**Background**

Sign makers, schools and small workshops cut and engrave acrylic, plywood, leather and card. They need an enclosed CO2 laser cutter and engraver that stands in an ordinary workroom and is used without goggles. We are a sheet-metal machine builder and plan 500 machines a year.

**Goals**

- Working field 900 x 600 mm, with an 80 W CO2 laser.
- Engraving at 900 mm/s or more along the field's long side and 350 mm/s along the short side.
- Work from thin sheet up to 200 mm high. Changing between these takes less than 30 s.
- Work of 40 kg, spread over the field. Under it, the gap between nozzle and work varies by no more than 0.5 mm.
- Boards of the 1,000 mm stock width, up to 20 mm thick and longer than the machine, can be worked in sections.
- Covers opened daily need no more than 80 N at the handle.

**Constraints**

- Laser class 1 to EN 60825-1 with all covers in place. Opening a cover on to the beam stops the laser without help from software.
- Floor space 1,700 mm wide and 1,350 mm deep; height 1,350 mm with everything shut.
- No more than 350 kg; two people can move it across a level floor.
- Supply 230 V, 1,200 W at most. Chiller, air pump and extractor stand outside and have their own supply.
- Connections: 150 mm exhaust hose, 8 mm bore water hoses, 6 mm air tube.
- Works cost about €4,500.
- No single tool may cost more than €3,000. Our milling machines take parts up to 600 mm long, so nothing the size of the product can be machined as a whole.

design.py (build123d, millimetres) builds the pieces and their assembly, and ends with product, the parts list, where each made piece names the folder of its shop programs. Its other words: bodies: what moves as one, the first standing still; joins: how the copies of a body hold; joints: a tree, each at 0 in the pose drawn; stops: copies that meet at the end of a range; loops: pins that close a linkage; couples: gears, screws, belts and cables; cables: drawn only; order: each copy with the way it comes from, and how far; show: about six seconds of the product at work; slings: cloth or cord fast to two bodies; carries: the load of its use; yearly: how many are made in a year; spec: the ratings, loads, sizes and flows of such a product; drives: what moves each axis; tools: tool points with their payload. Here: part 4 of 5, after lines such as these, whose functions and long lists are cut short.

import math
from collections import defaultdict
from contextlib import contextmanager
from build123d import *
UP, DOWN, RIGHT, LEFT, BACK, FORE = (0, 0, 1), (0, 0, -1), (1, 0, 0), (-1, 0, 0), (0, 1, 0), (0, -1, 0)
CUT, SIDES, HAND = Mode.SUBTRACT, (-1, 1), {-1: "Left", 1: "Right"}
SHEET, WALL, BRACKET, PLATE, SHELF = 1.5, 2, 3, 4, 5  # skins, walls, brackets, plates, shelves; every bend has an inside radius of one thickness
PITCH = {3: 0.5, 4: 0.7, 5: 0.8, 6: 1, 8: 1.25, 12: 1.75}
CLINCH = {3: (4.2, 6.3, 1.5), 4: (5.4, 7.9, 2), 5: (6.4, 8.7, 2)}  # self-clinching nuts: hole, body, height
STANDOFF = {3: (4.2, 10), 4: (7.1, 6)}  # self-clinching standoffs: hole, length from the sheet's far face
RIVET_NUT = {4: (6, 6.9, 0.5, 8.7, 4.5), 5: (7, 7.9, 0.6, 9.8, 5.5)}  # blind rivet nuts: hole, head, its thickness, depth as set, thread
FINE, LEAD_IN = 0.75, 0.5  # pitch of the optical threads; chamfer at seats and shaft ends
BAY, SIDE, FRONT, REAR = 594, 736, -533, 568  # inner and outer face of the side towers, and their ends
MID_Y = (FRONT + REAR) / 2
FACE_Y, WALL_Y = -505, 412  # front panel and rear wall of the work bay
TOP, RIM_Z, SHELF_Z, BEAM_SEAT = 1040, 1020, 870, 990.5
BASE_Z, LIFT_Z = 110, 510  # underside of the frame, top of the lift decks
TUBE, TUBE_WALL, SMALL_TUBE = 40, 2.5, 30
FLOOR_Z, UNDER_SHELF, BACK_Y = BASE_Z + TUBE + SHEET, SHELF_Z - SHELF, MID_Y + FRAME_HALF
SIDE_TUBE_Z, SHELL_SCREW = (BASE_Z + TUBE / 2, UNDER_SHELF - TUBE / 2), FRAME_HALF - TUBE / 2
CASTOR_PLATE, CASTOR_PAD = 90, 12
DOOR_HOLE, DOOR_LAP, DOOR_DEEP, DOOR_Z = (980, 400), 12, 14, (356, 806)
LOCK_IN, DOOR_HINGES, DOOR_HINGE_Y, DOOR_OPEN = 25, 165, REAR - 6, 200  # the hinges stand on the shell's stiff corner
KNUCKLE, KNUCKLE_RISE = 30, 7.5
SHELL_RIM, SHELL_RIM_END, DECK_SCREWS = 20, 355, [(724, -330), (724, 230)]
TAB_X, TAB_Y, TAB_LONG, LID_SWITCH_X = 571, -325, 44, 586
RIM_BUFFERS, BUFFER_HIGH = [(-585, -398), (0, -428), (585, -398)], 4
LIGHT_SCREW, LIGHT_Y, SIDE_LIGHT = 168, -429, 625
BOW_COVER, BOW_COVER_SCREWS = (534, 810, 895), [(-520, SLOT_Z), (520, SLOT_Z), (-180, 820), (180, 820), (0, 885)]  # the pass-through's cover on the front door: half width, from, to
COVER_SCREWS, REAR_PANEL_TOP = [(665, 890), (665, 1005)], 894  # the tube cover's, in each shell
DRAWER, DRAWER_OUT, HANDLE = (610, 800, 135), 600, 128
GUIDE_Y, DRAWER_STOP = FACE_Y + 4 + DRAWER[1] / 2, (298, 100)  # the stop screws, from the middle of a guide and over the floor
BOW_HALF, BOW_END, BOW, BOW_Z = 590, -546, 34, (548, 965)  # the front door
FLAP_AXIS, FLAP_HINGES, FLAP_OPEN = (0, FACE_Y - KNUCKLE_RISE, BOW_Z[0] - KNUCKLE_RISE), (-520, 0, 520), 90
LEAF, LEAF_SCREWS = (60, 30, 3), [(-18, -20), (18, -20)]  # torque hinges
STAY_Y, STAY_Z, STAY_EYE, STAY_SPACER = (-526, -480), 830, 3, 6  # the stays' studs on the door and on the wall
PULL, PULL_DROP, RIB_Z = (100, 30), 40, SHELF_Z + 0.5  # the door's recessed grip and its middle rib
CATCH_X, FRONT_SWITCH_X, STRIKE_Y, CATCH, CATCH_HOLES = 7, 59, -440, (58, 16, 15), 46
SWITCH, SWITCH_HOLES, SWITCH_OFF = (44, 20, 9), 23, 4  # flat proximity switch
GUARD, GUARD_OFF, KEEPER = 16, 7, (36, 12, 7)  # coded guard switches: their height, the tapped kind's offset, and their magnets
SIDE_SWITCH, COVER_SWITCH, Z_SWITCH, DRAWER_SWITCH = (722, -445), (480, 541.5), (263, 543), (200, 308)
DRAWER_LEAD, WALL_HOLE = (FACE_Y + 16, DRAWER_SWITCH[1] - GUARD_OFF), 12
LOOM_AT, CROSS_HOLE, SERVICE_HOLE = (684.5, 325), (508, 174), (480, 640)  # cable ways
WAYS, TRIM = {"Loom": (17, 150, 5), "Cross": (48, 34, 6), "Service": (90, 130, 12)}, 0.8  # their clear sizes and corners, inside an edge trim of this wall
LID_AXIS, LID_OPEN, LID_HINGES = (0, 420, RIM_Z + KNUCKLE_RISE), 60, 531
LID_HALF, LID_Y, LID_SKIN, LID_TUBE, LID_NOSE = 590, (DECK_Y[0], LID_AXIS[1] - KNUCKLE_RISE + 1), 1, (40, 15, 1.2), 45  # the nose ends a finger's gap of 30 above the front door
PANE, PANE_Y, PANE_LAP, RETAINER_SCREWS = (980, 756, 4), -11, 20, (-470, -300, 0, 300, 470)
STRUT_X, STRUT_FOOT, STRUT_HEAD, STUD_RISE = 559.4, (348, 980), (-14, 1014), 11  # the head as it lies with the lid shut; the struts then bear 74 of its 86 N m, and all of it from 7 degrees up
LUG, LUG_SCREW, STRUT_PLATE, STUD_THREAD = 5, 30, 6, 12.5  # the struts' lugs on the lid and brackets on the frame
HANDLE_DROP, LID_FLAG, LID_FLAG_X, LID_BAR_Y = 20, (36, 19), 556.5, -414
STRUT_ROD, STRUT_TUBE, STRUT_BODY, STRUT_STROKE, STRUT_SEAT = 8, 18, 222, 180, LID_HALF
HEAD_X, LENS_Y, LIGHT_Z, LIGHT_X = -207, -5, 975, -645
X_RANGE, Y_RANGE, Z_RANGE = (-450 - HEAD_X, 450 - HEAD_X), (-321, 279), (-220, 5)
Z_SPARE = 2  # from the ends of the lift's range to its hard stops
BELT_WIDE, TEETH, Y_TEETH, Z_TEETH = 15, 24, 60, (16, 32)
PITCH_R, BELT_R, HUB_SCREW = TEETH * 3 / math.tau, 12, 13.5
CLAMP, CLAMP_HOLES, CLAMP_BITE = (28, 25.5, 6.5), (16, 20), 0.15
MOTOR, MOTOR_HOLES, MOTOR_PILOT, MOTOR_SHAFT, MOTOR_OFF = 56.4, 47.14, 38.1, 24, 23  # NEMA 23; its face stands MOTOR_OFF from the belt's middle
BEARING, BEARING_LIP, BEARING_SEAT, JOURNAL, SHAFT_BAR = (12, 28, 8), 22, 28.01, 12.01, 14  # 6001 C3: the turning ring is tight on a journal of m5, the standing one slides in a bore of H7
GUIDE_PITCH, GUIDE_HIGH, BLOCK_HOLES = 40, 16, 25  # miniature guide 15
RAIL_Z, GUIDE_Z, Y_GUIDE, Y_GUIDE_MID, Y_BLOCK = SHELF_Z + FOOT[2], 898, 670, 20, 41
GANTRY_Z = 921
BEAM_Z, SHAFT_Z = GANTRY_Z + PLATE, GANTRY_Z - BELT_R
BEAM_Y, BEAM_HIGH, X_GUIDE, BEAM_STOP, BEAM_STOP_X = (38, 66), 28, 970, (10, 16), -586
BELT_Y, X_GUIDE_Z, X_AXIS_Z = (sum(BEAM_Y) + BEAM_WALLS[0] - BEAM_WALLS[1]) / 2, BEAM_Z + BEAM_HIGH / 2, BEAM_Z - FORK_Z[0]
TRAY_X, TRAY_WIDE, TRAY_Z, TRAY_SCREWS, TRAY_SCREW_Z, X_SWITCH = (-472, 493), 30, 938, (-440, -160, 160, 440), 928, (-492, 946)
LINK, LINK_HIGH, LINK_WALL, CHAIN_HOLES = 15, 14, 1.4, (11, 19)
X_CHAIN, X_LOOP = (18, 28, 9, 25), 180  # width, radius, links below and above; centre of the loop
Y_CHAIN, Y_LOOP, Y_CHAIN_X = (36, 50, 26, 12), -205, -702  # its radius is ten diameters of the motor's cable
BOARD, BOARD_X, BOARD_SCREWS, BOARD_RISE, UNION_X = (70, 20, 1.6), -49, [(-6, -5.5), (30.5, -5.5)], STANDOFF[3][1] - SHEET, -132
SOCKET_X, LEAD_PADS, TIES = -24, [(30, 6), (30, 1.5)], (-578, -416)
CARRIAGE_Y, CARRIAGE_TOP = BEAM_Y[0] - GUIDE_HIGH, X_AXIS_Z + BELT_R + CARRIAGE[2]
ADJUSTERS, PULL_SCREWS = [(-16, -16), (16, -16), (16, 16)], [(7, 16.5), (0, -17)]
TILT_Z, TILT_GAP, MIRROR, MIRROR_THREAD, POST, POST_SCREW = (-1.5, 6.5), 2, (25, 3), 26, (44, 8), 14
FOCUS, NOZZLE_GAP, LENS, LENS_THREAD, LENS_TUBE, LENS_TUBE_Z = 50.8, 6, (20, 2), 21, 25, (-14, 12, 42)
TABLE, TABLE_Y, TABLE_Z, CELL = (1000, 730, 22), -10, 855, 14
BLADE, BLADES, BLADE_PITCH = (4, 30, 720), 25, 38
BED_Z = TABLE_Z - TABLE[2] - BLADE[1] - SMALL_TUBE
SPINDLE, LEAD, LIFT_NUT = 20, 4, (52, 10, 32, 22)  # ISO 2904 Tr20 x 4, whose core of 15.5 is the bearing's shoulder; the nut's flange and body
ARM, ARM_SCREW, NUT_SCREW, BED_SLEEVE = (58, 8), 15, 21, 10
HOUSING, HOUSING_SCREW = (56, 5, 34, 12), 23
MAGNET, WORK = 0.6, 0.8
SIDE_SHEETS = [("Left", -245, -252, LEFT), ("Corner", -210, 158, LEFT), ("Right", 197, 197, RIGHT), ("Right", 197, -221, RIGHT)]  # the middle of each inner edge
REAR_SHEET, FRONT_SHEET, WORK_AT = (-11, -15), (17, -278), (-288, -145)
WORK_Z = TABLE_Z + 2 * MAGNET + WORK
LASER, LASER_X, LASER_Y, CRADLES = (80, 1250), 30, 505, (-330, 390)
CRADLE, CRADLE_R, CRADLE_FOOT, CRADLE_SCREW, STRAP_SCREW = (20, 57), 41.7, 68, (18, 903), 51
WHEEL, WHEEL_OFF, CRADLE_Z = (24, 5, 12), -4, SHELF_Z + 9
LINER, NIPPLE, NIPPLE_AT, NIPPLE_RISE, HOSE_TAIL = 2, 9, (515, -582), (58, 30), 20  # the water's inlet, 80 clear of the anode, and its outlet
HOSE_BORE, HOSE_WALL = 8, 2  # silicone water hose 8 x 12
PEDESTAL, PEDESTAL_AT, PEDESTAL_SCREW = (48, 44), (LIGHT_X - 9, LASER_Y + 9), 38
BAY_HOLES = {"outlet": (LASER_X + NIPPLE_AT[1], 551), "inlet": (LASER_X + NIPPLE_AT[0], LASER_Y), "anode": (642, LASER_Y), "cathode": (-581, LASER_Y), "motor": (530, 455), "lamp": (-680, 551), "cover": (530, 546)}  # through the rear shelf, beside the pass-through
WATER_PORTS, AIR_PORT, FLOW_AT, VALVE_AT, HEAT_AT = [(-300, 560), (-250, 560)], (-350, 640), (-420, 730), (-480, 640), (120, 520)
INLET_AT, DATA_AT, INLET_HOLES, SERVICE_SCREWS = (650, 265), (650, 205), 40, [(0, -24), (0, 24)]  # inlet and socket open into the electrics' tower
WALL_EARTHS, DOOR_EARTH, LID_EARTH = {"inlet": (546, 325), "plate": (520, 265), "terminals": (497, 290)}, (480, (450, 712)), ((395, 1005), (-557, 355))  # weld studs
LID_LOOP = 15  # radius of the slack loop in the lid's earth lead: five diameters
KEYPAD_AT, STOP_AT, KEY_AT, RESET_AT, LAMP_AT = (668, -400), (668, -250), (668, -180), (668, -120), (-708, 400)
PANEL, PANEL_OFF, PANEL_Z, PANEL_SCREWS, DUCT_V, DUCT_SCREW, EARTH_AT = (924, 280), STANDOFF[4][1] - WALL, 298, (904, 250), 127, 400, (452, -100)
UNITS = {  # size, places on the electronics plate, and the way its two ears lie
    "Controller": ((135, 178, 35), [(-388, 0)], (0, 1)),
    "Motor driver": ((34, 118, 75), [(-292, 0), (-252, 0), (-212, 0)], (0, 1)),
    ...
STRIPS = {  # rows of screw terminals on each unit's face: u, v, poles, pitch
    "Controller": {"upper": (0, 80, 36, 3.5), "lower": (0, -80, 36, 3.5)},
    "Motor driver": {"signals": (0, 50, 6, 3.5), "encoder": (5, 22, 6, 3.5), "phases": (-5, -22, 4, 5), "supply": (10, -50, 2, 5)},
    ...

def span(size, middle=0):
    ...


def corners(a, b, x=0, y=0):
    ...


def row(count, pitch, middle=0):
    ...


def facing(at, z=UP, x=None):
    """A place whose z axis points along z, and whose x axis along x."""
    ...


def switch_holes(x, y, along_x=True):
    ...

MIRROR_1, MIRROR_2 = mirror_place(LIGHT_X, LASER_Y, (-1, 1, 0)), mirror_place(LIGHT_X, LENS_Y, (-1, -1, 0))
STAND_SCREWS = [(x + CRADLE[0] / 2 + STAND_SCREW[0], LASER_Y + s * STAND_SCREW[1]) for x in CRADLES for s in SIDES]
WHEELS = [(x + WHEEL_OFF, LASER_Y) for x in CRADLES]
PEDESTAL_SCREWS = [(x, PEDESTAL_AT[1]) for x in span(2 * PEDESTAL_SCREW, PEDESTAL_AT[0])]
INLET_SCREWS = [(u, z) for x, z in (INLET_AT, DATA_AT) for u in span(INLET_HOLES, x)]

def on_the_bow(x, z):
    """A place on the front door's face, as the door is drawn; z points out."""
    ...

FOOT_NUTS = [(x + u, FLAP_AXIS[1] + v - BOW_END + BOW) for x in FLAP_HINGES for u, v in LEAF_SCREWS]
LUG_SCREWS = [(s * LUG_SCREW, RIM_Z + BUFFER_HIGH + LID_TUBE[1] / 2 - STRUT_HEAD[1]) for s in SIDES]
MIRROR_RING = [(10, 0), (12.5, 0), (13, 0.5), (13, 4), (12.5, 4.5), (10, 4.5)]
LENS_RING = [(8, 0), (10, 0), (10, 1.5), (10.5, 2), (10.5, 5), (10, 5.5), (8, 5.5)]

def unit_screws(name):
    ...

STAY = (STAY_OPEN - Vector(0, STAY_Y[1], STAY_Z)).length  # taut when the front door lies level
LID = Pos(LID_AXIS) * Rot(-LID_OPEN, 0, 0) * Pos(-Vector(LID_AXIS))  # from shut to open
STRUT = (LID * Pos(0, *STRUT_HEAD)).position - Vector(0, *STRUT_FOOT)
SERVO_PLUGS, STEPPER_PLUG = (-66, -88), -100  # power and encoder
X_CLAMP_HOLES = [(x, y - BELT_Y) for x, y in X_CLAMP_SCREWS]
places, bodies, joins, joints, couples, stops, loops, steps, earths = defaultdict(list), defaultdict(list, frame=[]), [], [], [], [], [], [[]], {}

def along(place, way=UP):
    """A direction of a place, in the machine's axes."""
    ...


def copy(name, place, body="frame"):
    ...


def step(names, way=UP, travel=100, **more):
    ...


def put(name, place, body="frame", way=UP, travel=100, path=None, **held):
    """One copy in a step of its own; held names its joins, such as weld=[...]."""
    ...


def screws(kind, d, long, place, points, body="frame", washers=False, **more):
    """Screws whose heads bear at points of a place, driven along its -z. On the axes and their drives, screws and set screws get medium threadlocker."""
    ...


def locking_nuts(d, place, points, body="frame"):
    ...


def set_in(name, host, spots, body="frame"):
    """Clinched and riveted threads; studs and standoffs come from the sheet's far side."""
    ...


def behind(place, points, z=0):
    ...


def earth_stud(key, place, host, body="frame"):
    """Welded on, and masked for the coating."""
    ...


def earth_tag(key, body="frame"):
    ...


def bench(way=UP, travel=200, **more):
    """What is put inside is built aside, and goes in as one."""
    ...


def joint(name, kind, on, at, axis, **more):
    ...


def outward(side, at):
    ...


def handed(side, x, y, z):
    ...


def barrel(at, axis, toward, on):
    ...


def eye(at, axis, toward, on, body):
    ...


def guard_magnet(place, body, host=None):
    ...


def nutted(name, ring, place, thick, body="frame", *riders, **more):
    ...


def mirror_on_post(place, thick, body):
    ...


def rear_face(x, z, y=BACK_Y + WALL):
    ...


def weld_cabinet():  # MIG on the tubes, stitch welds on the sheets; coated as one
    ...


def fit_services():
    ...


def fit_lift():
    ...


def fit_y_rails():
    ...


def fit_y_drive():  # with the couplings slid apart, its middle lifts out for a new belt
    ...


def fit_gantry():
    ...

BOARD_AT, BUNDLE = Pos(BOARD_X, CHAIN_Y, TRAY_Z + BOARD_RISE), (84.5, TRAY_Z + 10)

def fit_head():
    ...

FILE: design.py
def fit_tube():
    with bench():
        put("Mirror pedestal", Pos(*PEDESTAL_AT, BEAM_Z))
        mirror_on_post(MIRROR_1, BRACKET, "frame")
    screws("Cap", 5, 10, Pos(0, 0, SHELF_Z + BRACKET), PEDESTAL_SCREWS, washers=True)
    seats, middle = [facing((x, LASER_Y, LIGHT_Z), RIGHT) for x in CRADLES], facing((LASER_X, LASER_Y, LIGHT_Z), RIGHT)
    step([copy("Cradle stand", Pos(x + CRADLE[0] / 2, LASER_Y, SHELF_Z)) for x in CRADLES])
    screws("Cap", 5, 10, Pos(0, 0, SHELF_Z + BRACKET), STAND_SCREWS, washers=True)
    step([copy("Height wheel", Pos(*at, CRADLE_Z - WHEEL[1])) for at in WHEELS])
    step([copy("Tube cradle", place) for place in seats])
    for place in seats:
        screws("Cap", 5, 20, place, [(s * CRADLE_SCREW[0], CRADLE_SCREW[1] - LIGHT_Z, CRADLE[0] / 2 + BRACKET) for s in SIDES], washers=True)
    with bench():
        glass, *ends = step([copy("Laser tube", middle), *[copy("Laser tube end", middle * Rot(turn, 0, 0) * Pos(0, 0, LASER[1] / 2 - 30)) for turn in (0, 180)]])
        joins.extend([end, glass, "glue"] for end in ends)
        joins.extend([liner, glass, "glue"] for liner in step([copy("Tube liner", place) for place in seats], in_place="wound"))
        put("Anode cap", places["Laser tube end"][0], way=RIGHT, travel=40, press=ends[:1])  # stretched on
        put("Nipple clip", middle * facing((0, 3.5 - NIPPLE_RISE[0], NIPPLE_AT[0]), FORE, UP), way=DOWN, travel=20, clamp=[glass])
        put("Nipple clip", middle * facing((HOSE_TAIL - 3.5, NIPPLE_RISE[1], NIPPLE_AT[1]), RIGHT, DOWN), way=BACK, travel=20, clamp=[glass])
    for k, place in enumerate(seats, 1):
        put("Tube strap", place, clamp=[f"Tube liner-{k}"])
    screws("Cap", 4, 40, Pos(0, LASER_Y, LIGHT_Z + 30), [(x, s * STRAP_SCREW) for x in CRADLES for s in SIDES])


PANEL_AT = facing((BAY + WALL + PANEL_OFF + PLATE, MID_Y, PANEL_Z), RIGHT)  # the face of the electronics plate


def fit_controls():
    with bench(RIGHT):
        put("Electronics plate", PANEL_AT * Pos(0, 0, -PLATE))
        step([copy(name, PANEL_AT * Pos(*at)) for name, (_, spots, _) in UNITS.items() for at in spots], RIGHT)
        screws("Button", 4, 8, PANEL_AT * Pos(0, 0, 4), [at for name in UNITS for at in unit_screws(name)])
        step([copy("Wire duct", PANEL_AT * Pos(0, s * DUCT_V)) for s in SIDES] + [copy("Earth tag", PANEL_AT * Pos(*EARTH_AT))], RIGHT)
        screws("Button", 4, 6, PANEL_AT * Pos(0, 0, 2), corners(2 * DUCT_SCREW, 2 * DUCT_V))
        screws("Button", 4, 8, PANEL_AT * Pos(0, 0, 2), [EARTH_AT], washers=True)
    screws("Button", 4, 10, PANEL_AT, corners(*PANEL_SCREWS))


def fit_shells():  # screwed covers are earthed by their screws, under which the coat is masked
    for s in SIDES:
        out, inward = (s, 0, 0), (-s, 0, 0)
        pins = {z: [(s * (SIDE + KNUCKLE_RISE), DOOR_HINGE_Y, v) for v in span(2 * DOOR_HINGES, z)] for z in DOOR_Z}
        put("Strut spacer", facing((s * (STRUT_SEAT + STRUT_X + STUD_RISE) / 2, *STRUT_FOOT), RIGHT))
        screws("Cap", 6, 12, outward(s, (s * (STRUT_SEAT + STRUT_PLATE), *STRUT_FOOT)), [(0, 0)])
        with bench(out):
            shell = put("Right side shell" if s > 0 else "Side shell", outward(s, (s * SIDE, 0, 0)))
            set_in("Clinch nut M5", shell, [facing((s * x, y, TOP - 2 * SHEET), DOWN) for x, y in DECK_SCREWS])
            set_in("Clinch nut M5", shell, [facing((s * x, REAR - SHEET, z), FORE) for x, z in COVER_SCREWS])
            if s > 0:
                set_in("Clinch nut M3", shell, [facing((x, REAR - SHEET, z), FORE) for x, z in INLET_SCREWS])
            for at in pins[DOOR_Z[0]] + pins[DOOR_Z[1]]:
                barrel(at, UP, inward, shell)
            screws("Button", 5, 12, outward(s, (s * SIDE, MID_Y, 0)), [(v * SHELL_SCREW, z) for v in SIDES for z in SIDE_TUBE_Z])  # driven once the shell is on, with the doors open
            for z, level, stud_z in zip(DOOR_Z, ("lower", "upper"), DOOR_EARTH[1]):
                body, face = f"{level} {HAND[s].lower()} door", facing((s * (SIDE + DOOR_DEEP), MID_Y, z), out, BACK)
                lock, key, inside = face * Pos(LOCK_IN - DOOR_HOLE[0] / 2, 0, 0), body + " lock", s * (SIDE + DOOR_DEEP - SHEET)
                with bench(out, 60):
                    door = put("Side door", face, body)
                    for at in pins[z]:
                        eye(at, UP, FORE, door, body)
                    earth_stud((s, stud_z, "door"), facing((inside, DOOR_EARTH[0], stud_z), inward, (0, s, 0)), door, body)
                    guard_magnet(facing((inside, SIDE_SWITCH[1], (SHELF_Z if level == "upper" else LIFT_Z) + GUARD / 2), inward), body, door)
                    earth_tag((s, stud_z, "door"), body)
                    nutted("Lock body", "Lock nut", lock, SHEET, body, ("Lock plug", key))
                step([copy("Hinge pin", Pos(at)) for at in pins[z]], travel=45)
                cam = put("Lock cam", lock, key, inward, 10)
                joint(body, "hinge", "frame", pins[z][0], (0, 0, s), range=[0, DOOR_OPEN], after={key: 90}, holds_by=[cam, shell])
                joint(key, "hinge", body, lock.position, RIGHT, range=[0, 90])
    step([copy(name, rear_face(*at, REAR)) for name, at in (("Mains inlet", INLET_AT), ("Data socket", DATA_AT))], BACK)
    screws("Button", 3, 8, rear_face(0, 0, REAR + 3), [(-x, z) for x, z in INLET_SCREWS])


def fit_top():
    with bench(travel=150):
        rim = put("Rim", Pos(0, 0, RIM_Z))
        decks = [put(f"{HAND[s]} deck", Pos(0, 0, TOP), weld=[rim]) for s in SIDES]
        for at in RIM_BUFFERS:
            put("Rim buffer", Pos(*at, RIM_Z), travel=10, snap=[rim])
        for s, plate in zip(SIDES, decks):
            put("Lid switch", facing((s * LID_SWITCH_X, TAB_Y, RIM_Z - SHEET), DOWN, (0, -s, 0)), way=DOWN)
            screws("Button", 3, 8, Pos(0, 0, RIM_Z), switch_holes(s * LID_SWITCH_X, TAB_Y, False))
            put("Work light", facing((s * SIDE_LIGHT, 0, TOP - SHEET), DOWN, BACK), way=DOWN, glue=[plate])
        put("Work light", facing((0, LIGHT_Y, RIM_Z - SHEET), DOWN), way=DOWN)
        screws("Button", 4, 6, Pos(0, LIGHT_Y, RIM_Z), [(s * LIGHT_SCREW, 0) for s in SIDES])
        for name, at in (("Stop", STOP_AT), ("Reset", RESET_AT)):
            nutted(f"{name} switch", "Panel nut", Pos(*at, TOP), SHEET, "frame", (f"{name} button", f"{name.lower()} button"))
            joint(f"{name.lower()} button", "slide", "frame", (*at, TOP), DOWN, range=[0, 5], holds_by=[f"{name} button-1", f"{name} switch-1"])
        nutted("Key switch", "Panel nut", Pos(*KEY_AT, TOP), SHEET)  # its key is no joint
        nutted("Lamp base", "Panel nut", Pos(*LAMP_AT, TOP), SHEET, "frame", ("Lamp dome", "frame"))
        put("Keypad", Pos(*KEYPAD_AT, TOP))
        screws("Button", 3, 8, facing((*KEYPAD_AT, TOP - SHEET), DOWN), [(0, y) for y in span(140)])
    screws("Button", 5, 8, Pos(0, 0, TOP), [(s * x, y) for x, y in DECK_SCREWS for s in SIDES], washers=True)


def fit_front_door():  # three hinges of 7 N m bear its 21 N m on the way down, and run free on the way up; they and the stays earth it
    body, eyes, origin = "front door", BAY - STAY_SPACER - STAY_EYE, Pos(0, BOW_END - BOW, BOW_Z[0])
    hinges = [Pos(x, *FLAP_AXIS[1:]) for x in FLAP_HINGES]
    for s in SIDES:
        stud = outward(-s, (s * BAY, STAY_Y[1], STAY_Z))
        put("Stay spacer", stud, way=(-s, 0, 0), travel=25)
        put("Door stay", facing((s * (eyes + STAY_EYE / 2), sum(STAY_Y) / 2, STAY_Z), RIGHT), way=(-s, 0, 0), travel=20)
        locking_nuts(5, stud, [(0, 0, BAY - eyes)])
    with bench(FORE, 150, aside={f"Door stay-{k}": [-s * 12, 0, 0] for k, s in enumerate(SIDES, 1)}):
        skin = put("Front door skin", origin, body)
        for at in BOW_COVER_SCREWS:
            set_in("Clinch nut M4", skin, behind(origin * on_the_bow(*at), [(0, 0)], -SHEET), body)
        ribs = [put("Front door rib", Pos(0, BOW_END - BOW, z), body, BACK, weld=[skin]) for z in (RIB_Z, BOW_Z[1] - SHEET)]
        with bench(BACK):
            foot = put("Front door foot", origin, body, weld=[skin])
            set_in("Clinch nut M5", foot, [origin * Pos(*at, BRACKET) for at in FOOT_NUTS], body)
        striker = put("Door striker", Pos(0, STRIKE_Y, RIB_Z + SHEET), body, BACK, weld=[ribs[0]])
        for s in SIDES:
            with bench((s, 0, 0), 20):
                cheek = put("Front door cheek", facing((s * (BOW_HALF - SHEET / 2), BOW_END + SHEET, BOW_Z[0]), RIGHT), body, weld=[foot, *ribs])
                set_in("Door stud", cheek, [outward(-s, (s * BOW_HALF, STAY_Y[0], STAY_Z))], body)
        guard_magnet(Pos(FRONT_SWITCH_X, STRIKE_Y - 2 * SHEET - KEEPER[1] / 2, RIB_Z + 2 * SHEET), body, striker)
        put("Door pull", facing((0, BOW_END - BOW, BOW_Z[1] - PULL_DROP), FORE), body, FORE, 30, snap=[skin])
        put("Front slot cover", origin, body, FORE, 20)
        for at in BOW_COVER_SCREWS:
            screws("Button", 4, 6, origin * on_the_bow(*at), [(0, 0, SHEET)], body)
        for hinge in hinges:
            pair = step([copy("Torque hinge base", hinge), copy("Torque hinge leaf", hinge, body)], DOWN, 20)
            screws("Button", 5, 8, hinge * facing((0, 0, KNUCKLE_RISE - LEAF[2]), DOWN, LEFT), LEAF_SCREWS, body)
    for hinge in hinges:
        screws("Button", 5, 8, hinge * facing((0, KNUCKLE_RISE - LEAF[2], 0), FORE), LEAF_SCREWS)
    for s in SIDES:
        locking_nuts(5, outward(-s, (s * eyes, STAY_Y[0], STAY_Z)), [(0, 0)], body)  # leaves the eye free to turn
    joint(body, "hinge", "frame", FLAP_AXIS, RIGHT, range=[0, FLAP_OPEN], holds_by=pair)
    stops.append({"joint": body, "at": 0, "between": [striker, "Door catch-1"]})


def fit_drawer():  # it comes right out once its two stop screws are undone
    body, face = "drawer", facing((0, FACE_Y, FLOOR_Z + DRAWER[2] / 2), FORE)
    walls = [outward(-s, (s * (DRAWER[0] / 2 - SHEET), GUIDE_Y + DRAWER_STOP[0], FLOOR_Z + DRAWER_STOP[1])) for s in SIDES]
    with bench(FORE, DRAWER[1] + 30):
        box = put("Scrap drawer", Pos(0, FACE_Y, FLOOR_Z), body)
        for wall in walls:
            set_in("Clinch nut M4", box, [wall], body)
        put("Drawer front", face, body, FORE, 20, weld=[box])
        guard_magnet(facing((DRAWER_SWITCH[0], FACE_Y + SHEET, FLOOR_Z + DRAWER[2] - KEEPER[1] / 2), BACK), body, box)
        put("Handle", face * Pos(0, 0, SHEET), body, FORE, 20)
        screws("Cap", 5, 10, face * facing((0, 0, -SHEET), DOWN), [(x, 0) for x in span(HANDLE)], body)
    pegs = [put("Thumb screw", wall * Pos(0, 0, CLINCH[4][2]), body, path=[[-s * 60, 0, 0], [0, 0, 900]]) for s, wall in zip(SIDES, walls)]
    joint(body, "slide", "frame", face.position, FORE, range=[0, DRAWER_OUT])
    stops.append({"joint": body, "at": DRAWER_OUT, "between": [pegs[0], "Drawer guide-1"]})


def fit_lid():
    body, under, z = "lid", along(LID, DOWN), RIM_Z + BUFFER_HIGH
    lugs = {s: LID * outward(-s, (s * (STRUT_X - STUD_RISE), *STRUT_HEAD)) for s in SIDES}
    flags = {s: LID * outward(s, (s * LID_FLAG_X, TAB_Y, z)) for s in SIDES}
    past_the_hem = [along(LID, move) for move in ((0, 0, -18), (0, 10, 0), (0, 0, -100))]
    grip = LID * facing((0, LID_Y[0], TOP - HANDLE_DROP), FORE)
    with bench():
        skin = put("Lid skin", LID * Pos(0, 0, TOP), body)
        tubes = [LID * Location((s * (LID_HALF - LID_SKIN - LID_TUBE[0] / 2), sum(LID_Y) / 2, z + LID_TUBE[1] / 2), (0, 90 - 90 * s, 0)) for s in SIDES]
        sides = [put("Lid side tube", place, body, path=past_the_hem, weld=[skin]) for place in tubes]
        bars = [LID * handed(s, 0, y, z) for s, y in zip(SIDES, (LID_BAR_Y, LID_Y[1] - LID_SKIN - LID_TUBE[0] / 2))]
        cross = [put("Lid cross tube", bar * Pos(0, 0, LID_TUBE[1] / 2), body, under, weld=[skin, *sides]) for bar in bars]
        for bar, tube in zip(bars, cross):
            set_in("Rivet nut M4", tube, behind(bar, [(x, -10) for x in RETAINER_SCREWS]), body)
        put("Handle plate", grip * Pos(0, 0, -LID_SKIN - BRACKET), body, path=past_the_hem[1:], weld=[skin])
        for s, tube in zip(SIDES, sides):
            put("Lid flag", flags[s], body, under, weld=[tube])
            eye((s * LID_HINGES, *LID_AXIS[1:]), (-s, 0, 0), along(LID, FORE), cross[1], body)
            set_in("Rivet nut M5", tube, [lugs[s] * Pos(*at, -RIVET_NUT[5][2]) for at in LUG_SCREWS], body)
        earth_stud("lid", LID * facing((*LID_EARTH[1], z), DOWN, LEFT), sides[0], body)
        earth_tag("lid", body)
        for flag in flags.values():
            guard_magnet(flag * Pos(0, KEEPER[1] / 2 - LID_FLAG[1]), body)
        with bench(under):
            pane = LID * Pos(0, PANE_Y, TOP - LID_SKIN - 1.5 - PANE[2])
            put("Window pane", pane, body)
            step([copy("Pane seal", pane, body)], in_place="wound")
        for bar in bars:
            strip = bar * Pos(0, -10, -SHEET - RIVET_NUT[4][2])
            put("Pane retainer", strip, body, under)
            screws("Button", 4, 12, strip * facing((0, 0, 0), DOWN), [(x, 0) for x in RETAINER_SCREWS], body)
        put("Handle", grip, body, along(grip), 20)
        screws("Cap", 5, 12, grip * facing((0, 0, -LID_SKIN - BRACKET), DOWN), [(x, 0) for x in span(HANDLE)], body)
    joint(body, "hinge", "frame", LID_AXIS, RIGHT, range=[0, LID_OPEN], holds_by=["Strut tube-1", "Strut rod-1"])
    stops.extend([{"joint": body, "at": 0, "between": ["Strut tube-1", "Strut rod-1"]}, {"joint": body, "at": LID_OPEN, "between": [sides[0], "Rim buffer-1"]}])
    for s in SIDES:
        out, inward, rod, tube = (s, 0, 0), (-s, 0, 0), f"{HAND[s].lower()} strut rod", f"{HAND[s].lower()} strut tube"
        put("Lid pin", facing((s * LID_HINGES, *LID_AXIS[1:]), inward), way=inward, travel=75)
        foot = Vector(s * STRUT_X, *STRUT_FOOT)
        low, high = facing(foot, STRUT, out), facing(foot + STRUT, STRUT, inward)
        with bench(path=[[-s * 30, 0, 0], [0, -150, 70], [0, -900, 0]]):
            step([copy("Ball stud", facing(foot, out)), copy("Strut socket", low, rod), copy("Strut rod", low, rod), copy("Strut tube", high, tube), copy("Ball stud", facing(foot + STRUT, inward), body)])
            put("Strut lug", lugs[s], body, inward, 20)
            locking_nuts(6, lugs[s], [(0, 0, LUG)], body)
        screws("Button", 5, 16, lugs[s] * Pos(0, 0, LUG), LUG_SCREWS, body)
        joint(rod, "hinge", "frame", foot, RIGHT)
        joint(tube, "slide", rod, foot + STRUT, STRUT.normalized(), range=[-STRUT_STROKE, 0])
        loops.append({"between": [tube, body], "at": list(foot + STRUT), "axis": RIGHT})
    with bench():
        cover = put("Tube cover", Pos(0, 0, TOP + SHEET))
        guard_magnet(facing((COVER_SWITCH[0], REAR, SHELF_Z + GUARD / 2), FORE), "frame", cover)
    screws("Button", 5, 8, rear_face(0, 0, REAR + SHEET), [(s * x, z) for x, z in COVER_SCREWS for s in SIDES], washers=True)


def lay_table():
    slats = step([copy("Table slat", Pos(x, TABLE_Y, BED_Z + SMALL_TUBE), "bed") for x in row(BLADES, BLADE_PITCH)], travel=250)
    joins.extend([slat, f"Bed cross tube-{k}", "rests"] for slat in slats for k in (1, 2))
    put("Honeycomb", Pos(0, TABLE_Y, TABLE_Z - TABLE[2]), "bed", travel=250, rests=slats[2::4])
    sheets = [put(f"{name} magnetic sheet", facing((x, y, TABLE_Z), UP, way), "bed", magnet=["Honeycomb-1"]) for name, x, y, way in SIDE_SHEETS]
    rear = put("Rear magnetic sheet", facing((*REAR_SHEET, TABLE_Z + MAGNET), UP, BACK), "bed", rests=sheets[1:3])
    front = put("Front magnetic sheet", facing((*FRONT_SHEET, TABLE_Z + MAGNET), UP, FORE), "bed", rests=sheets[::3])
    put("Workpiece", Pos(*WORK_AT, WORK_Z - WORK), "bed", rests=[rear, front])


# The roll of leather and the curled sheets stand higher than the nozzle, so the bed goes down before X and Y run their whole range.
joint("y", "slide", "frame", (0, Y_BLOCK, GUIDE_Z), BACK, moves="gantry", range=Y_RANGE, after={"z": -50})
joint("x", "slide", "gantry", (HEAD_X, CARRIAGE_Y, X_GUIDE_Z), RIGHT, moves="head", range=X_RANGE, after={"z": -50})
joint("z", "slide", "frame", (0, TABLE_Y, BED_Z), UP, moves="bed", range=[Z_RANGE[0] - Z_SPARE, Z_RANGE[1]])
weld_cabinet()
fit_services()
fit_drawer()
z_motor = fit_lift()
lay_table()
fit_y_rails()
y_motor = fit_y_drive()
x_motor = fit_gantry()
fit_head()
fit_tube()
fit_controls()
fit_shells()
fit_top()
fit_front_door()
fit_lid()


cables, taken = [], defaultdict(int)
LOW, HIGH, GREY, DARK = -1, 1, "grey rubber", "black rubber"
SIGNAL, MAINS, EARTH = 3.5, 5, "#9cc020 rubber"  # what is 3 across is a single core; a thicker cable takes a pole for each of its cores, and ends at their middle
BEND = 3.05  # least radius of a lead or hose, in diameters
SERVO_CABLES = (5, 4, "phases"), (4, 6, "encoder")  # diameter, cores, and the driver's strip


def cable(d, finish, *way):
    """A cable past the given corners, bent at a good three diameters, and in a free bow on the head; a body's name carries the corners after it, and a number is their least radius."""
    body, radius, knots = "frame", 0, []
    for item in way:
        if isinstance(item, str):
            body = item
        elif isinstance(item, int):
            radius = item
        else:
            knots.append((body, Vector(item), max(radius, BEND * d)))
    runs = [(b[1] - a[1]).normalized() for a, b in zip(knots, knots[1:])]
    through = [(*knots[0][:2], runs[0])]
    for (_, before, _), (body, at, radius), (_, after, _), come, go in zip(knots, knots[1:], knots[2:], runs, runs[1:]):
        back = min((at - before).length, (after - at).length) / 2 if body == "head" else radius * math.tan(math.radians(come.get_angle(go)) / 2)
        through += [(body, at - come * back, come), (body, at + go * back, go)]
    through.append((*knots[-1][:2], runs[-1]))
    through = [a for a, b in zip(through, through[1:]) if (b[1] - a[1]).length > 0.5] + through[-1:]
    cables.append({"d": d, "finish": finish, "through": [[body, [round(v, 2) for v in at], [round(v, 4) for v in to]] for body, at, to in through]})


def take(*what):
    taken[what] += 1
    return taken[what] - 1


def spot(place, *at):
    return (place * Pos(*at)).position


def lead(name, number, at, way, run):
    """The last straight, into a point of a copy."""
    place = places[name][number - 1]
    return [spot(place, *(Vector(at) + Vector(way) * run)), spot(place, *at)]


def switch_lead(number, end, name="Proximity switch"):
    return lead(name, number, (end * SWITCH[0] / 2, SWITCH_OFF, SWITCH[2] / 2), (end, 0, 0), 23)


def duct_lane(duct):
    k = take("lane", duct)
    return duct * DUCT_V + 7 * (k % 3 - 1), 7 + 5 * (k // 3)


def poles(cores, name, strip, number=1):
    """The middle of the next free poles of a unit's strip, on the plate."""
    (_, _, deep), spots, _ = UNITS[name]
    (x, y), (u, v, count, pitch) = spots[number - 1], STRIPS[name][strip]
    return x + sum(row(count, pitch, u)[take(name, strip, number)] for _ in range(cores)) / cores, y + v, deep + 6


def terminal(lane, cores, name, strip, number=1):
    """From a strip, over the units and down into a lane of a duct; inner rows go over outer ones."""
    u, v, top = poles(cores, name, strip, number)
    inward = UNITS[name][0][1] / 2 - math.copysign(1, lane[0]) * STRIPS[name][strip][1]
    over = max(top + 15 + 0.3 * min(inward, 36), lane[1] + 35, 110 if v * lane[0] < 0 else 76)
    return [spot(PANEL_AT, u, *at) for at in ((v, top), (v, over), (lane[0], over), lane)]


def jumper(d, finish, duct, cores, start, end):
    lane = duct_lane(duct)
    cable(d, finish, *terminal(lane, cores, *start), *terminal(lane, cores, *end)[::-1])


def bridge(start, end):
    """Live and neutral straight across to the next unit."""
    a, b = poles(2, *start), poles(2, *end)
    cable(MAINS, "white rubber", *[spot(PANEL_AT, *at) for at in (a, (*a[:2], b[2] + 17), (*b[:2], b[2] + 17), b)])


def left_riser(y, z, *start):
    """Through the lower duct, across under the funnel and up the left tower."""
    way = terminal(duct_lane(LOW), *start)
    layer = (way[-1].X - PANEL_AT.position.X - 7) / 5
    x, across = 5.5 - LOOM_AT[0] - 4 * layer, CROSS_HOLE[0] - 19 + 5 * layer
    return way + [(way[-1].X, across, way[-1].Z), (x, across, way[-1].Z), (x, y, way[-1].Z), (x, y, z)]


def right_riser(y, z, *start):
    """Through the upper duct and up the right tower."""
    way = terminal(duct_lane(HIGH), *start)
    return way + [(way[-1].X, y, way[-1].Z), (LOOM_AT[0], y, way[-1].Z), (LOOM_AT[0], y, z)]


def to_the_front(side, y, *start):
    """Up a tower and along its shelf, beside the gantry's sweep."""
    k, z = take("shelf", side), SHELF_Z + 3
    rise, x = 258 + 9 * k, side * (682 - SIGNAL * k)
    return (left_riser if side < 0 else right_riser)(rise, z + 12, *start) + [(x, rise - 30, z + 12), (x, rise - 70, z), (x, y, z)]


def to_the_rear(*start):
    """Up the right tower and through its wall, behind the bed."""
    k = take("rear")
    y, z = SERVICE_HOLE[0] - 32 + 7 * k, SERVICE_HOLE[1] - 7 * k
    return right_riser(345 + 9 * k, z, *start) + [(LOOM_AT[0], y, z)], y, z


def into_the_duct(first, *end):
    """From a lead at the back of the right tower into the lower duct's end."""
    way, y = terminal(duct_lane(LOW), *end), 468
    return [*first[::-1], (way[-1].X, y, first[0].Z), (way[-1].X, y, way[-1].Z), *way[::-1]]


def tag(place, run):
    return [spot(place, 0, 15.5 + run, 1.6), spot(place, 0, 15.5, 1.6)]


def chain_loop(r):
    """The corners round a chain's half turn: how far out, and how high."""
    side = r * math.tan(math.radians(22.5))
    return [(side, 0), (r, r - side), (r, r + side), (side, 2 * r)]


def y_chain(lane):
    x, low, r = Y_CHAIN_X + lane, SHELF_Z + LINK_HIGH / 2, Y_CHAIN[1]
    return [(x, 262, low + 9), (x, 220, low), r, *[(x, Y_LOOP - u, low + v) for u, v in chain_loop(r)], 0, "gantry", (x, 16, low + 2 * r), (x, 16, GANTRY_Z - 23)]


def onto_the_beam(lane, y, z):
    way = y_chain(lane)
    return way + [(Y_CHAIN_X + lane, y, way[-1][2]), (-660, y, way[-1][2]), (-622, y, z)]


def x_chain(y):
    low, r = TRAY_Z + LINK_HIGH / 2, X_CHAIN[1]
    high = low + 2 * r
    arc = [(-17, y, high), (-42, 54, high + 3), (-36, 12, high + 8), (0, -10, high + 11)]  # round the left of the head and over its top
    inner = BUNDLE[0] - y
    return [(10, y, low), r, *[(X_LOOP + u, y, low + v) for u, v in chain_loop(r)], "head",
            *[(HEAD_X + u + inner * a, v + inner * b, w) for (u, v, w), a, b in zip(arc, (0.4, 1, 1, 0.4), (0, 0, 0.5, 1))]]


def wire_mains():
    for at, colour in (((-7, -15, -26), "brown rubber"), ((7, -19, -26), "blue rubber")):
        cable(3, colour, *into_the_duct(lead("Mains inlet", 1, at, DOWN, 20), 1, "Mains terminals", "live"))
    jumper(MAINS, "white rubber", LOW, 2, ("Mains terminals", "live"), ("Control supply", "mains"))
    bridge(("Mains terminals", "live"), ("Contactor", "line", 1))
    jumper(MAINS, "white rubber", LOW, 2, ("Contactor", "load", 2), ("Motor supply", "mains"))
    bridge(("Contactor", "load", 1), ("Contactor", "line", 2))
    jumper(MAINS, "white rubber", LOW, 2, ("Contactor", "load", 2), ("Laser supply", "mains"))


def wire_plate():
    cable(4, DARK, *into_the_duct(lead("Data socket", 1, (0, 0, -24), DOWN, 20), 8, "Controller", "lower"))
    for number in (1, 2, 3):
        jumper(4, "red rubber", LOW, 2, ("Motor supply", "out"), ("Motor driver", "supply", number))
        jumper(SIGNAL, GREY, HIGH, 6, ("Controller", "upper"), ("Motor driver", "signals", number))
    for end in (("Controller", "lower"), ("Timer board", "lower"), ("Safety relay", "supply", 1), ("Safety relay", "supply", 2)):
        jumper(4, "red rubber", LOW, 2, ("Control supply", "out"), end)
    jumper(SIGNAL, GREY, LOW, 4, ("Controller", "lower"), ("Timer board", "lower"))
    jumper(SIGNAL, GREY, LOW, 4, ("Controller", "lower"), ("Laser supply", "control"))


def wire_stop():  # two channels through the stop button and the key switch
    stop, key = [lead("Stop switch", 1, (0, v, -47), DOWN, 20) for v in (-5, 5)], lead("Key switch", 1, (0, 0, -47), DOWN, 20)
    cable(4, GREY, *right_riser(324, stop[0][0].Z - 6, 4, "Safety relay", "loop", 1), stop[0][0] - Vector(0, 0, 6), stop[0][1])
    cable(4, GREY, *stop[1][::-1], *key)
    reset = lead("Reset switch", 1, (0, 0, -47), DOWN, 20)
    cable(SIGNAL, GREY, *right_riser(315, reset[0].Z, 2, "Safety relay", "reset", 1), *reset)
    for number, enabled in ((1, ("Timer board", "lower")), (2, ("Laser supply", "protection"))):
        jumper(SIGNAL, GREY, HIGH, 4, ("Safety relay", "coil", number), ("Contactor", "coil", number))  # the coil, and the mirror contact back
        jumper(SIGNAL, GREY, LOW, 2, ("Safety relay", "enable", number), enabled)
        jumper(SIGNAL, GREY, LOW, 2, ("Safety relay", "report", number), ("Controller", "lower"))


def wire_guards():  # both channels of all nine switches lie in series
    loop = 4, "Guard terminals", "loop"
    for number, s in enumerate(SIDES, 1):
        way = switch_lead(number, s, "Guard switch")
        cable(SIGNAL, GREY, *to_the_front(s, way[0].Y, *loop), *way)
        way = lead("Lid switch", number, (s * SWITCH[0] / 2, GUARD_OFF, SWITCH[2] / 2), (s, 0, 0), 70)
        run = to_the_front(s, way[0].Y, *loop)
        cable(SIGNAL, GREY, *run, (*run[-1][:2], way[0].Z), *way)
    way, y = switch_lead(3, -1, "Guard switch"), FACE_Y + 10
    cable(SIGNAL, DARK, *to_the_front(1, y, *loop), (way[0].X, y, way[0].Z), *way)
    run, y, z = to_the_rear(*loop)
    end, x = switch_lead(4, 1, "Guard switch")[1], BAY_HOLES["cover"][0]
    cable(SIGNAL, GREY, *run, (x, y, z), (x, end.Y, z + 60), (x, end.Y, end.Z), end)
    run, (y, z) = terminal(duct_lane(HIGH), *loop), DRAWER_LEAD
    cable(SIGNAL, GREY, *run, (run[-1].X, y, run[-1].Z), (run[-1].X, y, z), (DRAWER_SWITCH[0] + SWITCH[0] / 2, y, z))
    jumper(SIGNAL, GREY, HIGH, 4, loop[1:], ("Safety relay", "loop", 2))
    doors = 4, "Guard terminals", "doors"
    right, left = terminal(duct_lane(HIGH), *doors), left_riser(0, 0, *doors)[:-3]
    for number, s, x, run in ((5, -1, -680, [*left, (-700, *left[-1][1:])]), (6, 1, right[-1].X, right)):  # the lower doors': up past the front edges of the lift decks
        way = lead("Guard switch", number, (s * SWITCH[0] / 2, SWITCH_OFF, SWITCH[2] / 2), (s, 0, 0), 12)
        cable(SIGNAL, GREY, *run, (x, FACE_Y, Vector(run[-1]).Z), (x, FACE_Y, way[0].Z), (x, way[0].Y, way[0].Z), *way)


def wire_earths():
    pin, end = lead("Mains inlet", 1, (0, 18, -26), DOWN, 22), tag(earths["inlet"], 0)[1]
    cable(3, EARTH, *pin[::-1], (end.X, pin[0].Y, pin[0].Z), (end.X, end.Y, pin[0].Z), end)
    cable(3, EARTH, *into_the_duct(tag(earths["terminals"], 15), 1, "Mains terminals", "earth"))
    for name in ("Control supply", "Motor supply", "Laser supply"):
        jumper(3, EARTH, LOW, 1, ("Mains terminals", "earth"), (name, "earth"))
    start = tag(PANEL_AT * Pos(*EARTH_AT), 18)
    cable(3, EARTH, *start[::-1], start[0] + Vector(0, 18, 0), *tag(earths["plate"], 18))
    for s in SIDES:
        for z, level in zip(DOOR_EARTH[1], ("lower", "upper")):  # a loop with slack for the door's swing
            cable(3, EARTH, *tag(earths[s, z, "post"], 75)[::-1], f"{level} {HAND[s].lower()} door", *tag(earths[s, z, "door"], 75))
    start, end = tag(earths["bracket"], LID_LOOP + 5), tag(earths["lid"], 10)
    cable(3, EARTH, LID_LOOP, *start[::-1], (end[0].X, start[0].Y, start[0].Z), "lid", *end)

def wire_gantry():
    for y, lane, (d, cores, strip), plug in zip((310, 300), (-6, -12), SERVO_CABLES, SERVO_PLUGS):
        way = y_chain(lane)
        socket = spot(places["Servo motor"][1], 0, -MOTOR / 2 - 5, plug)
        cable(d, DARK, *left_riser(y, SHELF_Z + 16, cores, "Motor driver", strip, 1), *way, (way[-1][0], socket.Y - 30, way[-1][2]), (socket.X, socket.Y, way[-1][2]), socket)
    plug = lead("Lift motor", 1, (0, -MOTOR / 2 - 5, STEPPER_PLUG), FORE, 30)
    cable(5, DARK, *left_riser(352, plug[0].Z, 4, "Motor driver", "phases", 3), *plug)
    y, z = BUNDLE
    cable(SIGNAL, DARK, *left_riser(320, SHELF_Z + 16, 3, "Controller", "lower"), *onto_the_beam(0, y - 3, z - 3.7), (TIES[0], y - 3, z - 3.7), (TIES[0] + 8, y - 3, z - 3.7), *switch_lead(3, 1))
    cable(SIGNAL, "#6a4a40 rubber", *left_riser(330, SHELF_Z + 16, 4, "Controller", "lower"), *onto_the_beam(5, y - 4, z + 2.5), (TIES[1], y - 4, z + 2.5), (TIES[1] + 8, y - 4, z + 2.5), (-350, 72, TRAY_Z + 3), (-240, 77, TRAY_Z + 3),
          (-135, 72, TRAY_Z + 3), *lead("Loom socket", 1, (-10, 0, 3.5), LEFT, 22))
    valve = lead("Air valves", 1, (-35, 0, 56), LEFT, LOOM_AT[0] + VALVE_AT[0] - 35)
    cable(6, DARK, *valve[::-1], (-LOOM_AT[0], 341, VALVE_AT[1]), (-LOOM_AT[0], 341, SHELF_Z + 19), *onto_the_beam(12, y, z), (UNION_X - 18, y, z))
    top = TRAY_Z + 2 * X_CHAIN[1] + 15
    elbow = lead("Air elbow", 1, (21, 0, 13), RIGHT, 20)
    cable(6, DARK, "gantry", (UNION_X + 18, y, z), (UNION_X + 23, y, z), (UNION_X + 36, y, TRAY_Z + 3.3), (-8, y, TRAY_Z + 3.3), *x_chain(y), (HEAD_X + 42, LENS_Y - 22, top), *elbow)
    pointer = [(HEAD_X + 48, LENS_Y + 46, GANTRY_Z - 10), *lead("Red pointer", 1, (0, 0, 18), UP, 16)]
    probe = lead("Focus probe", 1, (0, 0, 24), UP, 15)
    for pad_at, lane, end in zip(LEAD_PADS, (y - 4.8, y - 8.2), (pointer, probe)):
        cable(3.2, DARK, "gantry", spot(BOARD_AT, *pad_at, BOARD[2]), spot(BOARD_AT, *pad_at, 12), spot(BOARD_AT, 44, pad_at[1], 12), *x_chain(lane),
              (HEAD_X + 43, LENS_Y + y - lane - 22, top), (HEAD_X + 36, LENS_Y + y - lane - 10, LIGHT_Z - 30), *end)


def wire_towers():
    way = switch_lead(2, -1)
    cable(SIGNAL, GREY, *left_riser(way[0].Y, SHELF_Z + 12, 3, "Controller", "lower"), (way[0].X, way[0].Y, SHELF_Z + 12), *way)
    way = switch_lead(1, -1)
    cable(SIGNAL, GREY, *right_riser(335, way[0].Z, 3, "Controller", "upper"), (LOOM_AT[0] - 6, way[0].Y, way[0].Z), *way)
    for s, number, strip in zip(SIDES, (1, 2), ("lower", "upper")):
        way = lead("Work light", number, (-300, 0, 8), LEFT, 85 - 55 * s)
        run = to_the_front(s, way[0].Y, 2, "Timer board", strip)
        cable(SIGNAL, GREY, *run, (*run[-1][:2], way[0].Z), *way)
    for d, start, way in ((SIGNAL, (2, "Timer board", "upper"), lead("Work light", 3, (300, 0, 8), RIGHT, 30)), (4, (5, "Controller", "upper"), lead("Keypad", 1, (-18, 0, -16), DOWN, 30))):
        run = to_the_front(1, way[0].Y + 80 * (d - SIGNAL), *start)
        cable(d, GREY, *run, (*run[-1][:2], way[0].Z), *way)
    (x, y), under, way = BAY_HOLES["lamp"], TOP - 12, lead("Lamp base", 1, (0, 0, -13), DOWN, 13)
    cable(SIGNAL, GREY, *left_riser(364, 560, 3, "Timer board", "lower"), (x, y, 600), (x, y, under), (x + 25, way[0].Y, under), (x - 5, way[0].Y, way[0].Z), *way)


def wire_tube_bay():
    for (d, cores, strip), plug, dy in zip(SERVO_CABLES, SERVO_PLUGS, (-3, 3)):
        run, y, z = to_the_rear(cores, "Motor driver", strip, 2)
        socket, (hole_x, hole_y) = spot(places["Servo motor"][0], 0, -MOTOR / 2 - 5, plug), BAY_HOLES["motor"]
        along_shelf = [(hole_x - dx, hole_y + dy, SHELF_Z + dz) for dx, dz in ((0, 17), (35, 17), (75, 3), (300, 3))]
        cable(d, DARK, *run, (hole_x, hole_y + dy, z), *along_shelf, *[(x, socket.Y - 19 + dy, socket.Z) for x in (150, socket.X)], socket)
    for *start, way in ((2, "Laser supply", "protection", lead("Water switch", 1, (20, -16, 18), FORE, 30)), (2, "Controller", "upper", lead("Heat sensor", 1, (0, 0, -40), DOWN, 14)),
                        (3, "Timer board", "upper", lead("Air valves", 1, (16, -14, 80), FORE, 21))):
        run, y, z = to_the_rear(*start)
        cable(SIGNAL, GREY, *run, (way[0].X + 90, y, z), *way)
    electrode, (x, y) = LIGHT_Z - 19, BAY_HOLES["cathode"]
    cable(3, "white rubber", *left_riser(376, 690, 1, "Laser supply", "cathode"), (-LOOM_AT[0], y, 690), (x, y, 690), (x, y, electrode))
    start = spot(places["Laser supply"][0], 152, 50, 38)
    cable(6, "red rubber", start, (*BAY_HOLES["anode"], start.Z), (*BAY_HOLES["anode"], electrode))


def lay_hoses():  # the flow switch sits in the return, so that a hose that comes off anywhere stops the laser
    hose, (x, z), (out_x, y), feed = "#e4ecec rubber", FLOW_AT, BAY_HOLES["outlet"], FLOW_AT[1] - 55
    d = HOSE_BORE + 2 * HOSE_WALL
    back, forth = [lead("Hose bulkhead", number, (0, 0, -26), DOWN, 38)[::-1] for number in (1, 2)]
    cable(d, hose, *forth, (forth[1].X, LASER_Y, feed), (*BAY_HOLES["inlet"], feed), (*BAY_HOLES["inlet"], LIGHT_Z - NIPPLE_RISE[0]))
    cable(d, hose, *[(out_x, LASER_Y + HOSE_TAIL + dy, LIGHT_Z + NIPPLE_RISE[1] - dz) for dy, dz in ((0, 0), (BEND * d, 0), (BEND * d, 45))], (out_x, y, SHELF_Z + 15), (out_x, y, z), (x - 48, y, z))
    cable(d, hose, *back, back[1] + Vector(0, 0, 50), (back[1].X, y, back[1].Z + 110), (back[1].X, y, z), (x + 48, y, z))
    cable(6, DARK, *lead("Air bulkhead", 1, (0, 0, -16), DOWN, 42)[::-1], spot(places["Air valves"][0], 35, 0, 56))


wire_gantry()
wire_towers()
wire_tube_bay()
wire_guards()
wire_stop()
wire_mains()
wire_plate()
wire_earths()
lay_hoses()

# ---------------------------------------------------------------- pieces

pieces = {}
WHITE, BLUE, BLACK = "#dfe9ea paint", "#4fb0e0 paint", "black anodised"
STEEL, THIN, ALLOY, PROFILE, STAINLESS = "mild steel S235", "steel DC01", "aluminium 6061-T6", "aluminium 6063-T6", "stainless steel 304"


def made(material, finish, names, **more):
    pieces.update({name: {"folder": name.lower().replace(" ", "_"), "material": material, "finish": finish, **more} for name in names.split(", ")})


def bought(unit, *parts, **more):
    for name, material, finish, grams, *threads in parts:
        pieces[name] = {"bought": unit, "material": material, "finish": finish, "grams": grams, **more, **({"threads": threads} if threads else {})}


def thread(male, d, z0, z1, at=(0, 0), pitch=None):
    return {"male": male, "d": d, "pitch": pitch or PITCH[d], "from": [*at, z0], "to": [*at, z1]}


made(STEEL, WHITE, "Side tube, Cross tube, Post, Hinge beam, Castor plate, Left lift deck, Right lift deck, Side shelf, Rear shelf, Idler pad, Strut bracket, Exhaust spigot, Lid side tube, Lid cross tube, Strut lug, Lid flag, Handle plate, Front sill, Shelf kerb, Magnet pad")
made(THIN, WHITE, "Floor, Inner wall, Rear wall, Inner slot cover, Outer slot cover, Rear panel, Service hatch, Front panel, Funnel, Drawer guide, Scrap drawer, Drawer front, Side shell, Right side shell, Side door, Rim, Left deck, Right deck, Tube cover, Lid skin, Pane retainer")
made(THIN, BLUE, "Front door skin, Front door rib, Front door cheek, Door striker, Front slot cover")
made(STEEL, BLUE, "Front door foot")
made(STEEL, "black paint", "Bed side tube, Bed cross tube, Bed sleeve, Blade comb, Table stop, Chain bracket")
made(THIN, "black paint", "Chain tray, Right clamp cover, Sensor plate")
made(STEEL, "zinc steel", "Lift arm, Lift motor bracket, Mirror pedestal, Left limit flag, Right limit flag, Electronics plate, Cradle stand, Y chain hanger")
made(STAINLESS, "stainless steel", "Left end plate, Right end plate, Left clamp cover")
made("stainless steel 303", "stainless steel", "Strut spacer, Idler axle, Centre shaft, Half shaft")
made(PROFILE, BLACK, "Left Y rail, Right Y rail, X beam, Table slat, Idler fork, X carriage, X motor mount")
made(ALLOY, BLACK, "Rail foot, Bush plate, Left corner block, Right corner block, Y saddle, Bearing block, Right bearing block, Y motor cheek, Mirror post")
made(ALLOY, "aluminium", "Lift housing")
made(ALLOY, "#1690d8 anodised", "Head body")
made(ALLOY, "#2ab4ec anodised", "Mirror plate", threads=[thread(False, MIRROR_THREAD, TILT_Z[1], TILT_Z[1] - 5, pitch=FINE), *[thread(False, 4, *TILT_Z, at) for at in ADJUSTERS]])
made(ALLOY, "#2ab4ec anodised", "Mirror holder", threads=[thread(False, MIRROR_THREAD, TILT_Z[1], TILT_Z[1] - 5, pitch=FINE)])
made(ALLOY, BLACK, "Lens tube", threads=[thread(False, LENS_THREAD, LENS_TUBE_Z[0], 0, pitch=FINE)])
made(ALLOY, "#2ab4ec anodised", "Mirror ring", threads=[thread(True, MIRROR_THREAD, 0, MIRROR_RING[-1][1], pitch=FINE)])
made("brass C360", "brass", "Lens ring", threads=[thread(True, LENS_THREAD, 1.5, LENS_RING[-1][1], pitch=FINE)])
made("brass C360", "brass", "Nozzle", threads=[thread(True, LENS_THREAD, 2, 7, pitch=FINE)])
made("acetal (POM)", "black plastic", "Tube cradle, Tube strap")
made(STAINLESS, "stainless steel", "Mirror spring")
made("FR4", "green", "Interface board")

pieces.update({name: {"bought": {"Cap": "ISO4762 ", "Button": "ISO7380 "}[name.split()[0]] + name.split()[-1]} for name in places if " screw M" in name})
pieces.update({name: {"bought": f"{standard} {name[-2:]}"} for kind, standard in (("Nut", "ISO4032"), ("Locking nut", "ISO10511"), ("Washer", "ISO7089"), ("Clinch nut", "CLINCH")) for name in places if name[:-3] == kind})
pieces.update({f"Standoff M{d}": {"bought": f"STANDOFF M{d}x{long}"} for d, (_, long) in STANDOFF.items()})
pieces.update({"Set screw": {"bought": "ISO4026 M4x5"}, "Thin nut": {"bought": "ISO4035 M5"}, "Door stud": {"bought": "STUD M5x12"}, "Wall stud": {"bought": "STUD M5x20"}})
for d, (_, _, _, deep, long) in RIVET_NUT.items():
    bought(f"steel rivet nut M{d} with small head, as set", (f"Rivet nut M{d}", "steel", "zinc steel", {4: 1, 5: 1.5}[d], thread(False, d, long - deep, -deep)))
bought("weld stud M4 x 10, ISO 13918 PT, steel 4.8, copper plated", ("Earth stud", STEEL, "copper plated steel", 0.9, thread(True, 4, 2, 10)))
pieces["Cap screw M3x10"]["finish"] = pieces["Cap screw M5x6"]["finish"] = "blackened steel"
bought("sealed ball bearing 6001-2RS C3, 12 x 28 x 8", ("Bearing outer ring", "bearing steel", "ground steel", 16), ("Bearing inner ring", "bearing steel", "ground steel", 6))
bought("hexagon panel nut M12 x 1", ("Bulkhead nut", "brass", "brass", 5, thread(False, 12, 0, 4, pitch=1)))
bought("fixing ring M22 x 1.5", ("Panel nut", "PA6", "grey plastic", 3, thread(False, 22, 0, 6, pitch=1.5)))
bought("thick washer DIN 7349, 3.2 x 9 x 1", ("Switch washer", "steel", "zinc steel", 0.44))
bought("steel spacer 10 x 5.3 x 6", ("Stay spacer", "steel", "zinc steel", 2))
bought(f"wire rope stay 2 mm, {STAY:.0f} long, two eyes, breaks at 2.3 kN", ("Door stay", "stainless steel wire rope", "stainless steel", 14), flexible=True)
bought("snap-in recessed pull for a 100 x 30 cut-out in 1.5 sheet", ("Door pull", "ABS", "black plastic", 16))
bought("open grommet for a 20 hole in 5 plate", ("Grommet", "rubber EPDM", "black rubber", 1.5))
bought("open grommet for a 12 hole in 2 sheet", ("Wall grommet", "rubber EPDM", "black rubber", 0.7))
for name, thick in (("Loom", SHELF), ("Cross", WALL), ("Service", WALL)):
    bought(f"grommet strip for {thick} plate, cut for a {WAYS[name][0]} x {WAYS[name][1]} opening", (f"{name} trim", "rubber EPDM", "black rubber", 3))
bought("weld-on hinge barrel 12 x 30, tapped M5", ("Hinge barrel", STEEL, WHITE, 26, thread(False, 5, 0, 14)))
bought("weld-on hinge eye 12 x 29, bore 6.2", ("Hinge eye", STEEL, WHITE, 21))
bought("shoulder screw ISO 7379 6 x 30, M5", ("Hinge pin", "alloy steel", "zinc steel", 11, thread(True, 5, 0, -9.5)))
bought("shoulder screw ISO 7379 6 x 60, M5", ("Lid pin", "alloy steel", "zinc steel", 17, thread(True, 5, 0, -9.5)))
bought("one-way torque hinge 60 x 60, 7 N m, for M5", ("Torque hinge base", "stainless steel", "stainless steel", 78), ("Torque hinge leaf", "stainless steel", "stainless steel", 64))
bought("cam lock 19 x 16, cam 35, quarter turn, keyed alike", ("Lock body", "zinc", "chrome", 20, thread(True, 19, 0, -16, pitch=1)), ("Lock plug", "zinc", "chrome", 12, thread(False, 5, -16.2, -8.2)),
       ("Lock cam", "steel", "zinc steel", 12, thread(True, 5, -16.2, -10.2)), ("Lock nut", "steel", "zinc steel", 4, thread(False, 19, 0, 3, pitch=1)))
bought("bow handle, 128 centres, tapped M5", ("Handle", "aluminium", BLACK, 60, *[thread(False, 5, 0, 12, (x, 0)) for x in span(HANDLE)]))
bought("push-in rubber buffer 13 x 4", ("Rim buffer", "rubber EPDM", "black rubber", 0.7))
bought("rubber buffer 15 x 15 with M4 stud", ("End buffer", "rubber NR", "black rubber", 5, thread(True, 4, 0, -4)))
bought("magnetic catch 58 x 16, 4 kg", ("Door catch", "ferrite magnet in ABS", "black plastic", 29))
bought("levelling castor, 50 wheel, M12 stem, 250 kg", ("Castor", "aluminium", "light grey paint", 900, thread(True, 12, 0, CASTOR_PAD)), ("Castor wheel", "PA6", "black plastic", 60))
bought("toughened glass 980 x 756 x 4", ("Window pane", "glass", "clear", 7500))
bought("glazing channel for 4 mm glass, cut from the roll", ("Pane seal", "rubber EPDM", "black rubber", 230))
bought("gas spring 8/18, stroke 180, length 445, 600 N, ball sockets", ("Strut tube", "steel", "black paint", 139), ("Strut rod", "nitrided steel", "blackened steel", 82), ("Strut socket", "steel", "zinc steel", 14),
       ("Ball stud", "steel", "zinc steel", 9, thread(True, 6, STUD_RISE, STUD_RISE + STUD_THREAD)))
for axis, long in (("X", X_GUIDE), ("Y", Y_GUIDE)):
    bought(f"profile rail and carriage miniature 15, long, {long} long, 6.37 kN", (f"{axis} guide", "bearing steel", "ground steel", round(1.06 * long)),
           (f"{axis} block", "bearing steel", "ground steel", 92, *[thread(False, 3, GUIDE_HIGH, GUIDE_HIGH - 4.5, at) for at in corners(BLOCK_HOLES, BLOCK_HOLES)]))
bought("closed-loop stepper motor NEMA 23, 2 N m, 36 V 4 A, with 1000-line encoder", ("Servo motor", "laminated steel", "black paint", 950), ("Servo rotor", "steel", "ground steel", 260))
bought("stepper motor NEMA 23, 56 x 112, 3 N m, 36 V 4 A", ("Lift motor", "laminated steel", "black paint", 1300), ("Lift rotor", "steel", "ground steel", 300))
for name, form, teeth, bore, hub, grams in (("Motor", "S3M", TEETH, 8, 18, 21), ("Shaft", "S3M", TEETH, 12, 22, 19), ("Reduction", "S3M", Y_TEETH, SHAFT_BAR, 26, 125), ("Lift motor", "HTD 5M", Z_TEETH[0], 8, 18, 24), ("Lift", "HTD 5M", Z_TEETH[1], 12, 26, 95)):
    bought(f"flanged timing pulley with hub, {form}, {teeth} teeth, for a 15 mm belt, bore {bore}", (f"{name} pulley", "aluminium 6061", "aluminium", grams, {"male": False, "d": 4, "pitch": PITCH[4], "from": [bore / 2, 0, HUB_SCREW], "to": [hub / 2, 0, HUB_SCREW]}))
bought("toothed idler S3M, 24 teeth, on two sealed ball bearings, bore 8", ("Idler wheel", "aluminium 6061", "aluminium", 14), ("Idler race", "bearing steel", "ground steel", 14))
bought("smooth idler 24 on two sealed ball bearings, with post", ("Tension roller", "aluminium 6061", "aluminium", 18), ("Tension roller post", "bearing steel", "ground steel", 25))
for name, kind, grams in (("X", "S3M, 15 wide, open, 2658 long", 88), ("Y", "S3M, 15 wide, open, 1908 long", 63), ("Reduction", "S3M, 15 wide, endless, 270 long", 9), ("Lift", "HTD 5M, 15 wide, endless, 4155 long", 240)):
    bought(f"timing belt {kind}", (f"{name} belt", "rubber", "dark grey rubber", grams), flexible=True)
for axis, holes, grams in (("X", X_CLAMP_HOLES, 27), ("Y", corners(*CLAMP_HOLES), 10)):
    bought(f"toothed clamp plate for S3M belt, 15 wide, {len(holes)} x M3", (f"{axis} belt clamp", "aluminium 6061", BLACK, grams, *[thread(False, 3, 0, -CLAMP[2], at) for at in holes]))
bought("drag chain 11 x 15, R28, 40 links, with end brackets", ("X drag chain", "PA6", "#30363c plastic", 55), flexible=True)
bought("drag chain 11 x 33, R50, 48 links, with end brackets", ("Y drag chain", "PA6", "#30363c plastic", 92), flexible=True)
bought("jaw coupling 30 x 40, bores 12, 7 N m", ("Coupling hub", "aluminium", "aluminium", 30, {"male": False, "d": 4, "pitch": PITCH[4], "from": [4.25, 4.25, HUB_SCREW], "to": [10.6, 10.6, HUB_SCREW]}), ("Coupling spider", "TPU", "#2aa8a8 plastic", 3))
bought("lead screw Tr20 x 4 with bronze flange nut, ends machined", ("Lift screw", "steel C45", "bright steel", 750, thread(True, SPINDLE, 0, SHELF_Z - LIFT_Z - HOUSING[3] - 1, pitch=LEAD)),
       ("Lift nut", "bronze", "bronze", 200, thread(False, SPINDLE, -LIFT_NUT[1], LIFT_NUT[3], pitch=LEAD), *[thread(False, 5, 0, -LIFT_NUT[1], (0, s * NUT_SCREW)) for s in SIDES]))
bought("nylon ring 34 x 22 x 11, cut from tube", ("Lift buffer", "PA6", "black plastic", 6.5))
bought("sintered bush 8 x 12 x 8", ("Lift bush", "sintered bronze", "bronze", 3.5))
bought("steel honeycomb table 1000 x 730 x 22, framed", ("Honeycomb", "steel", "blackened steel", 6500))
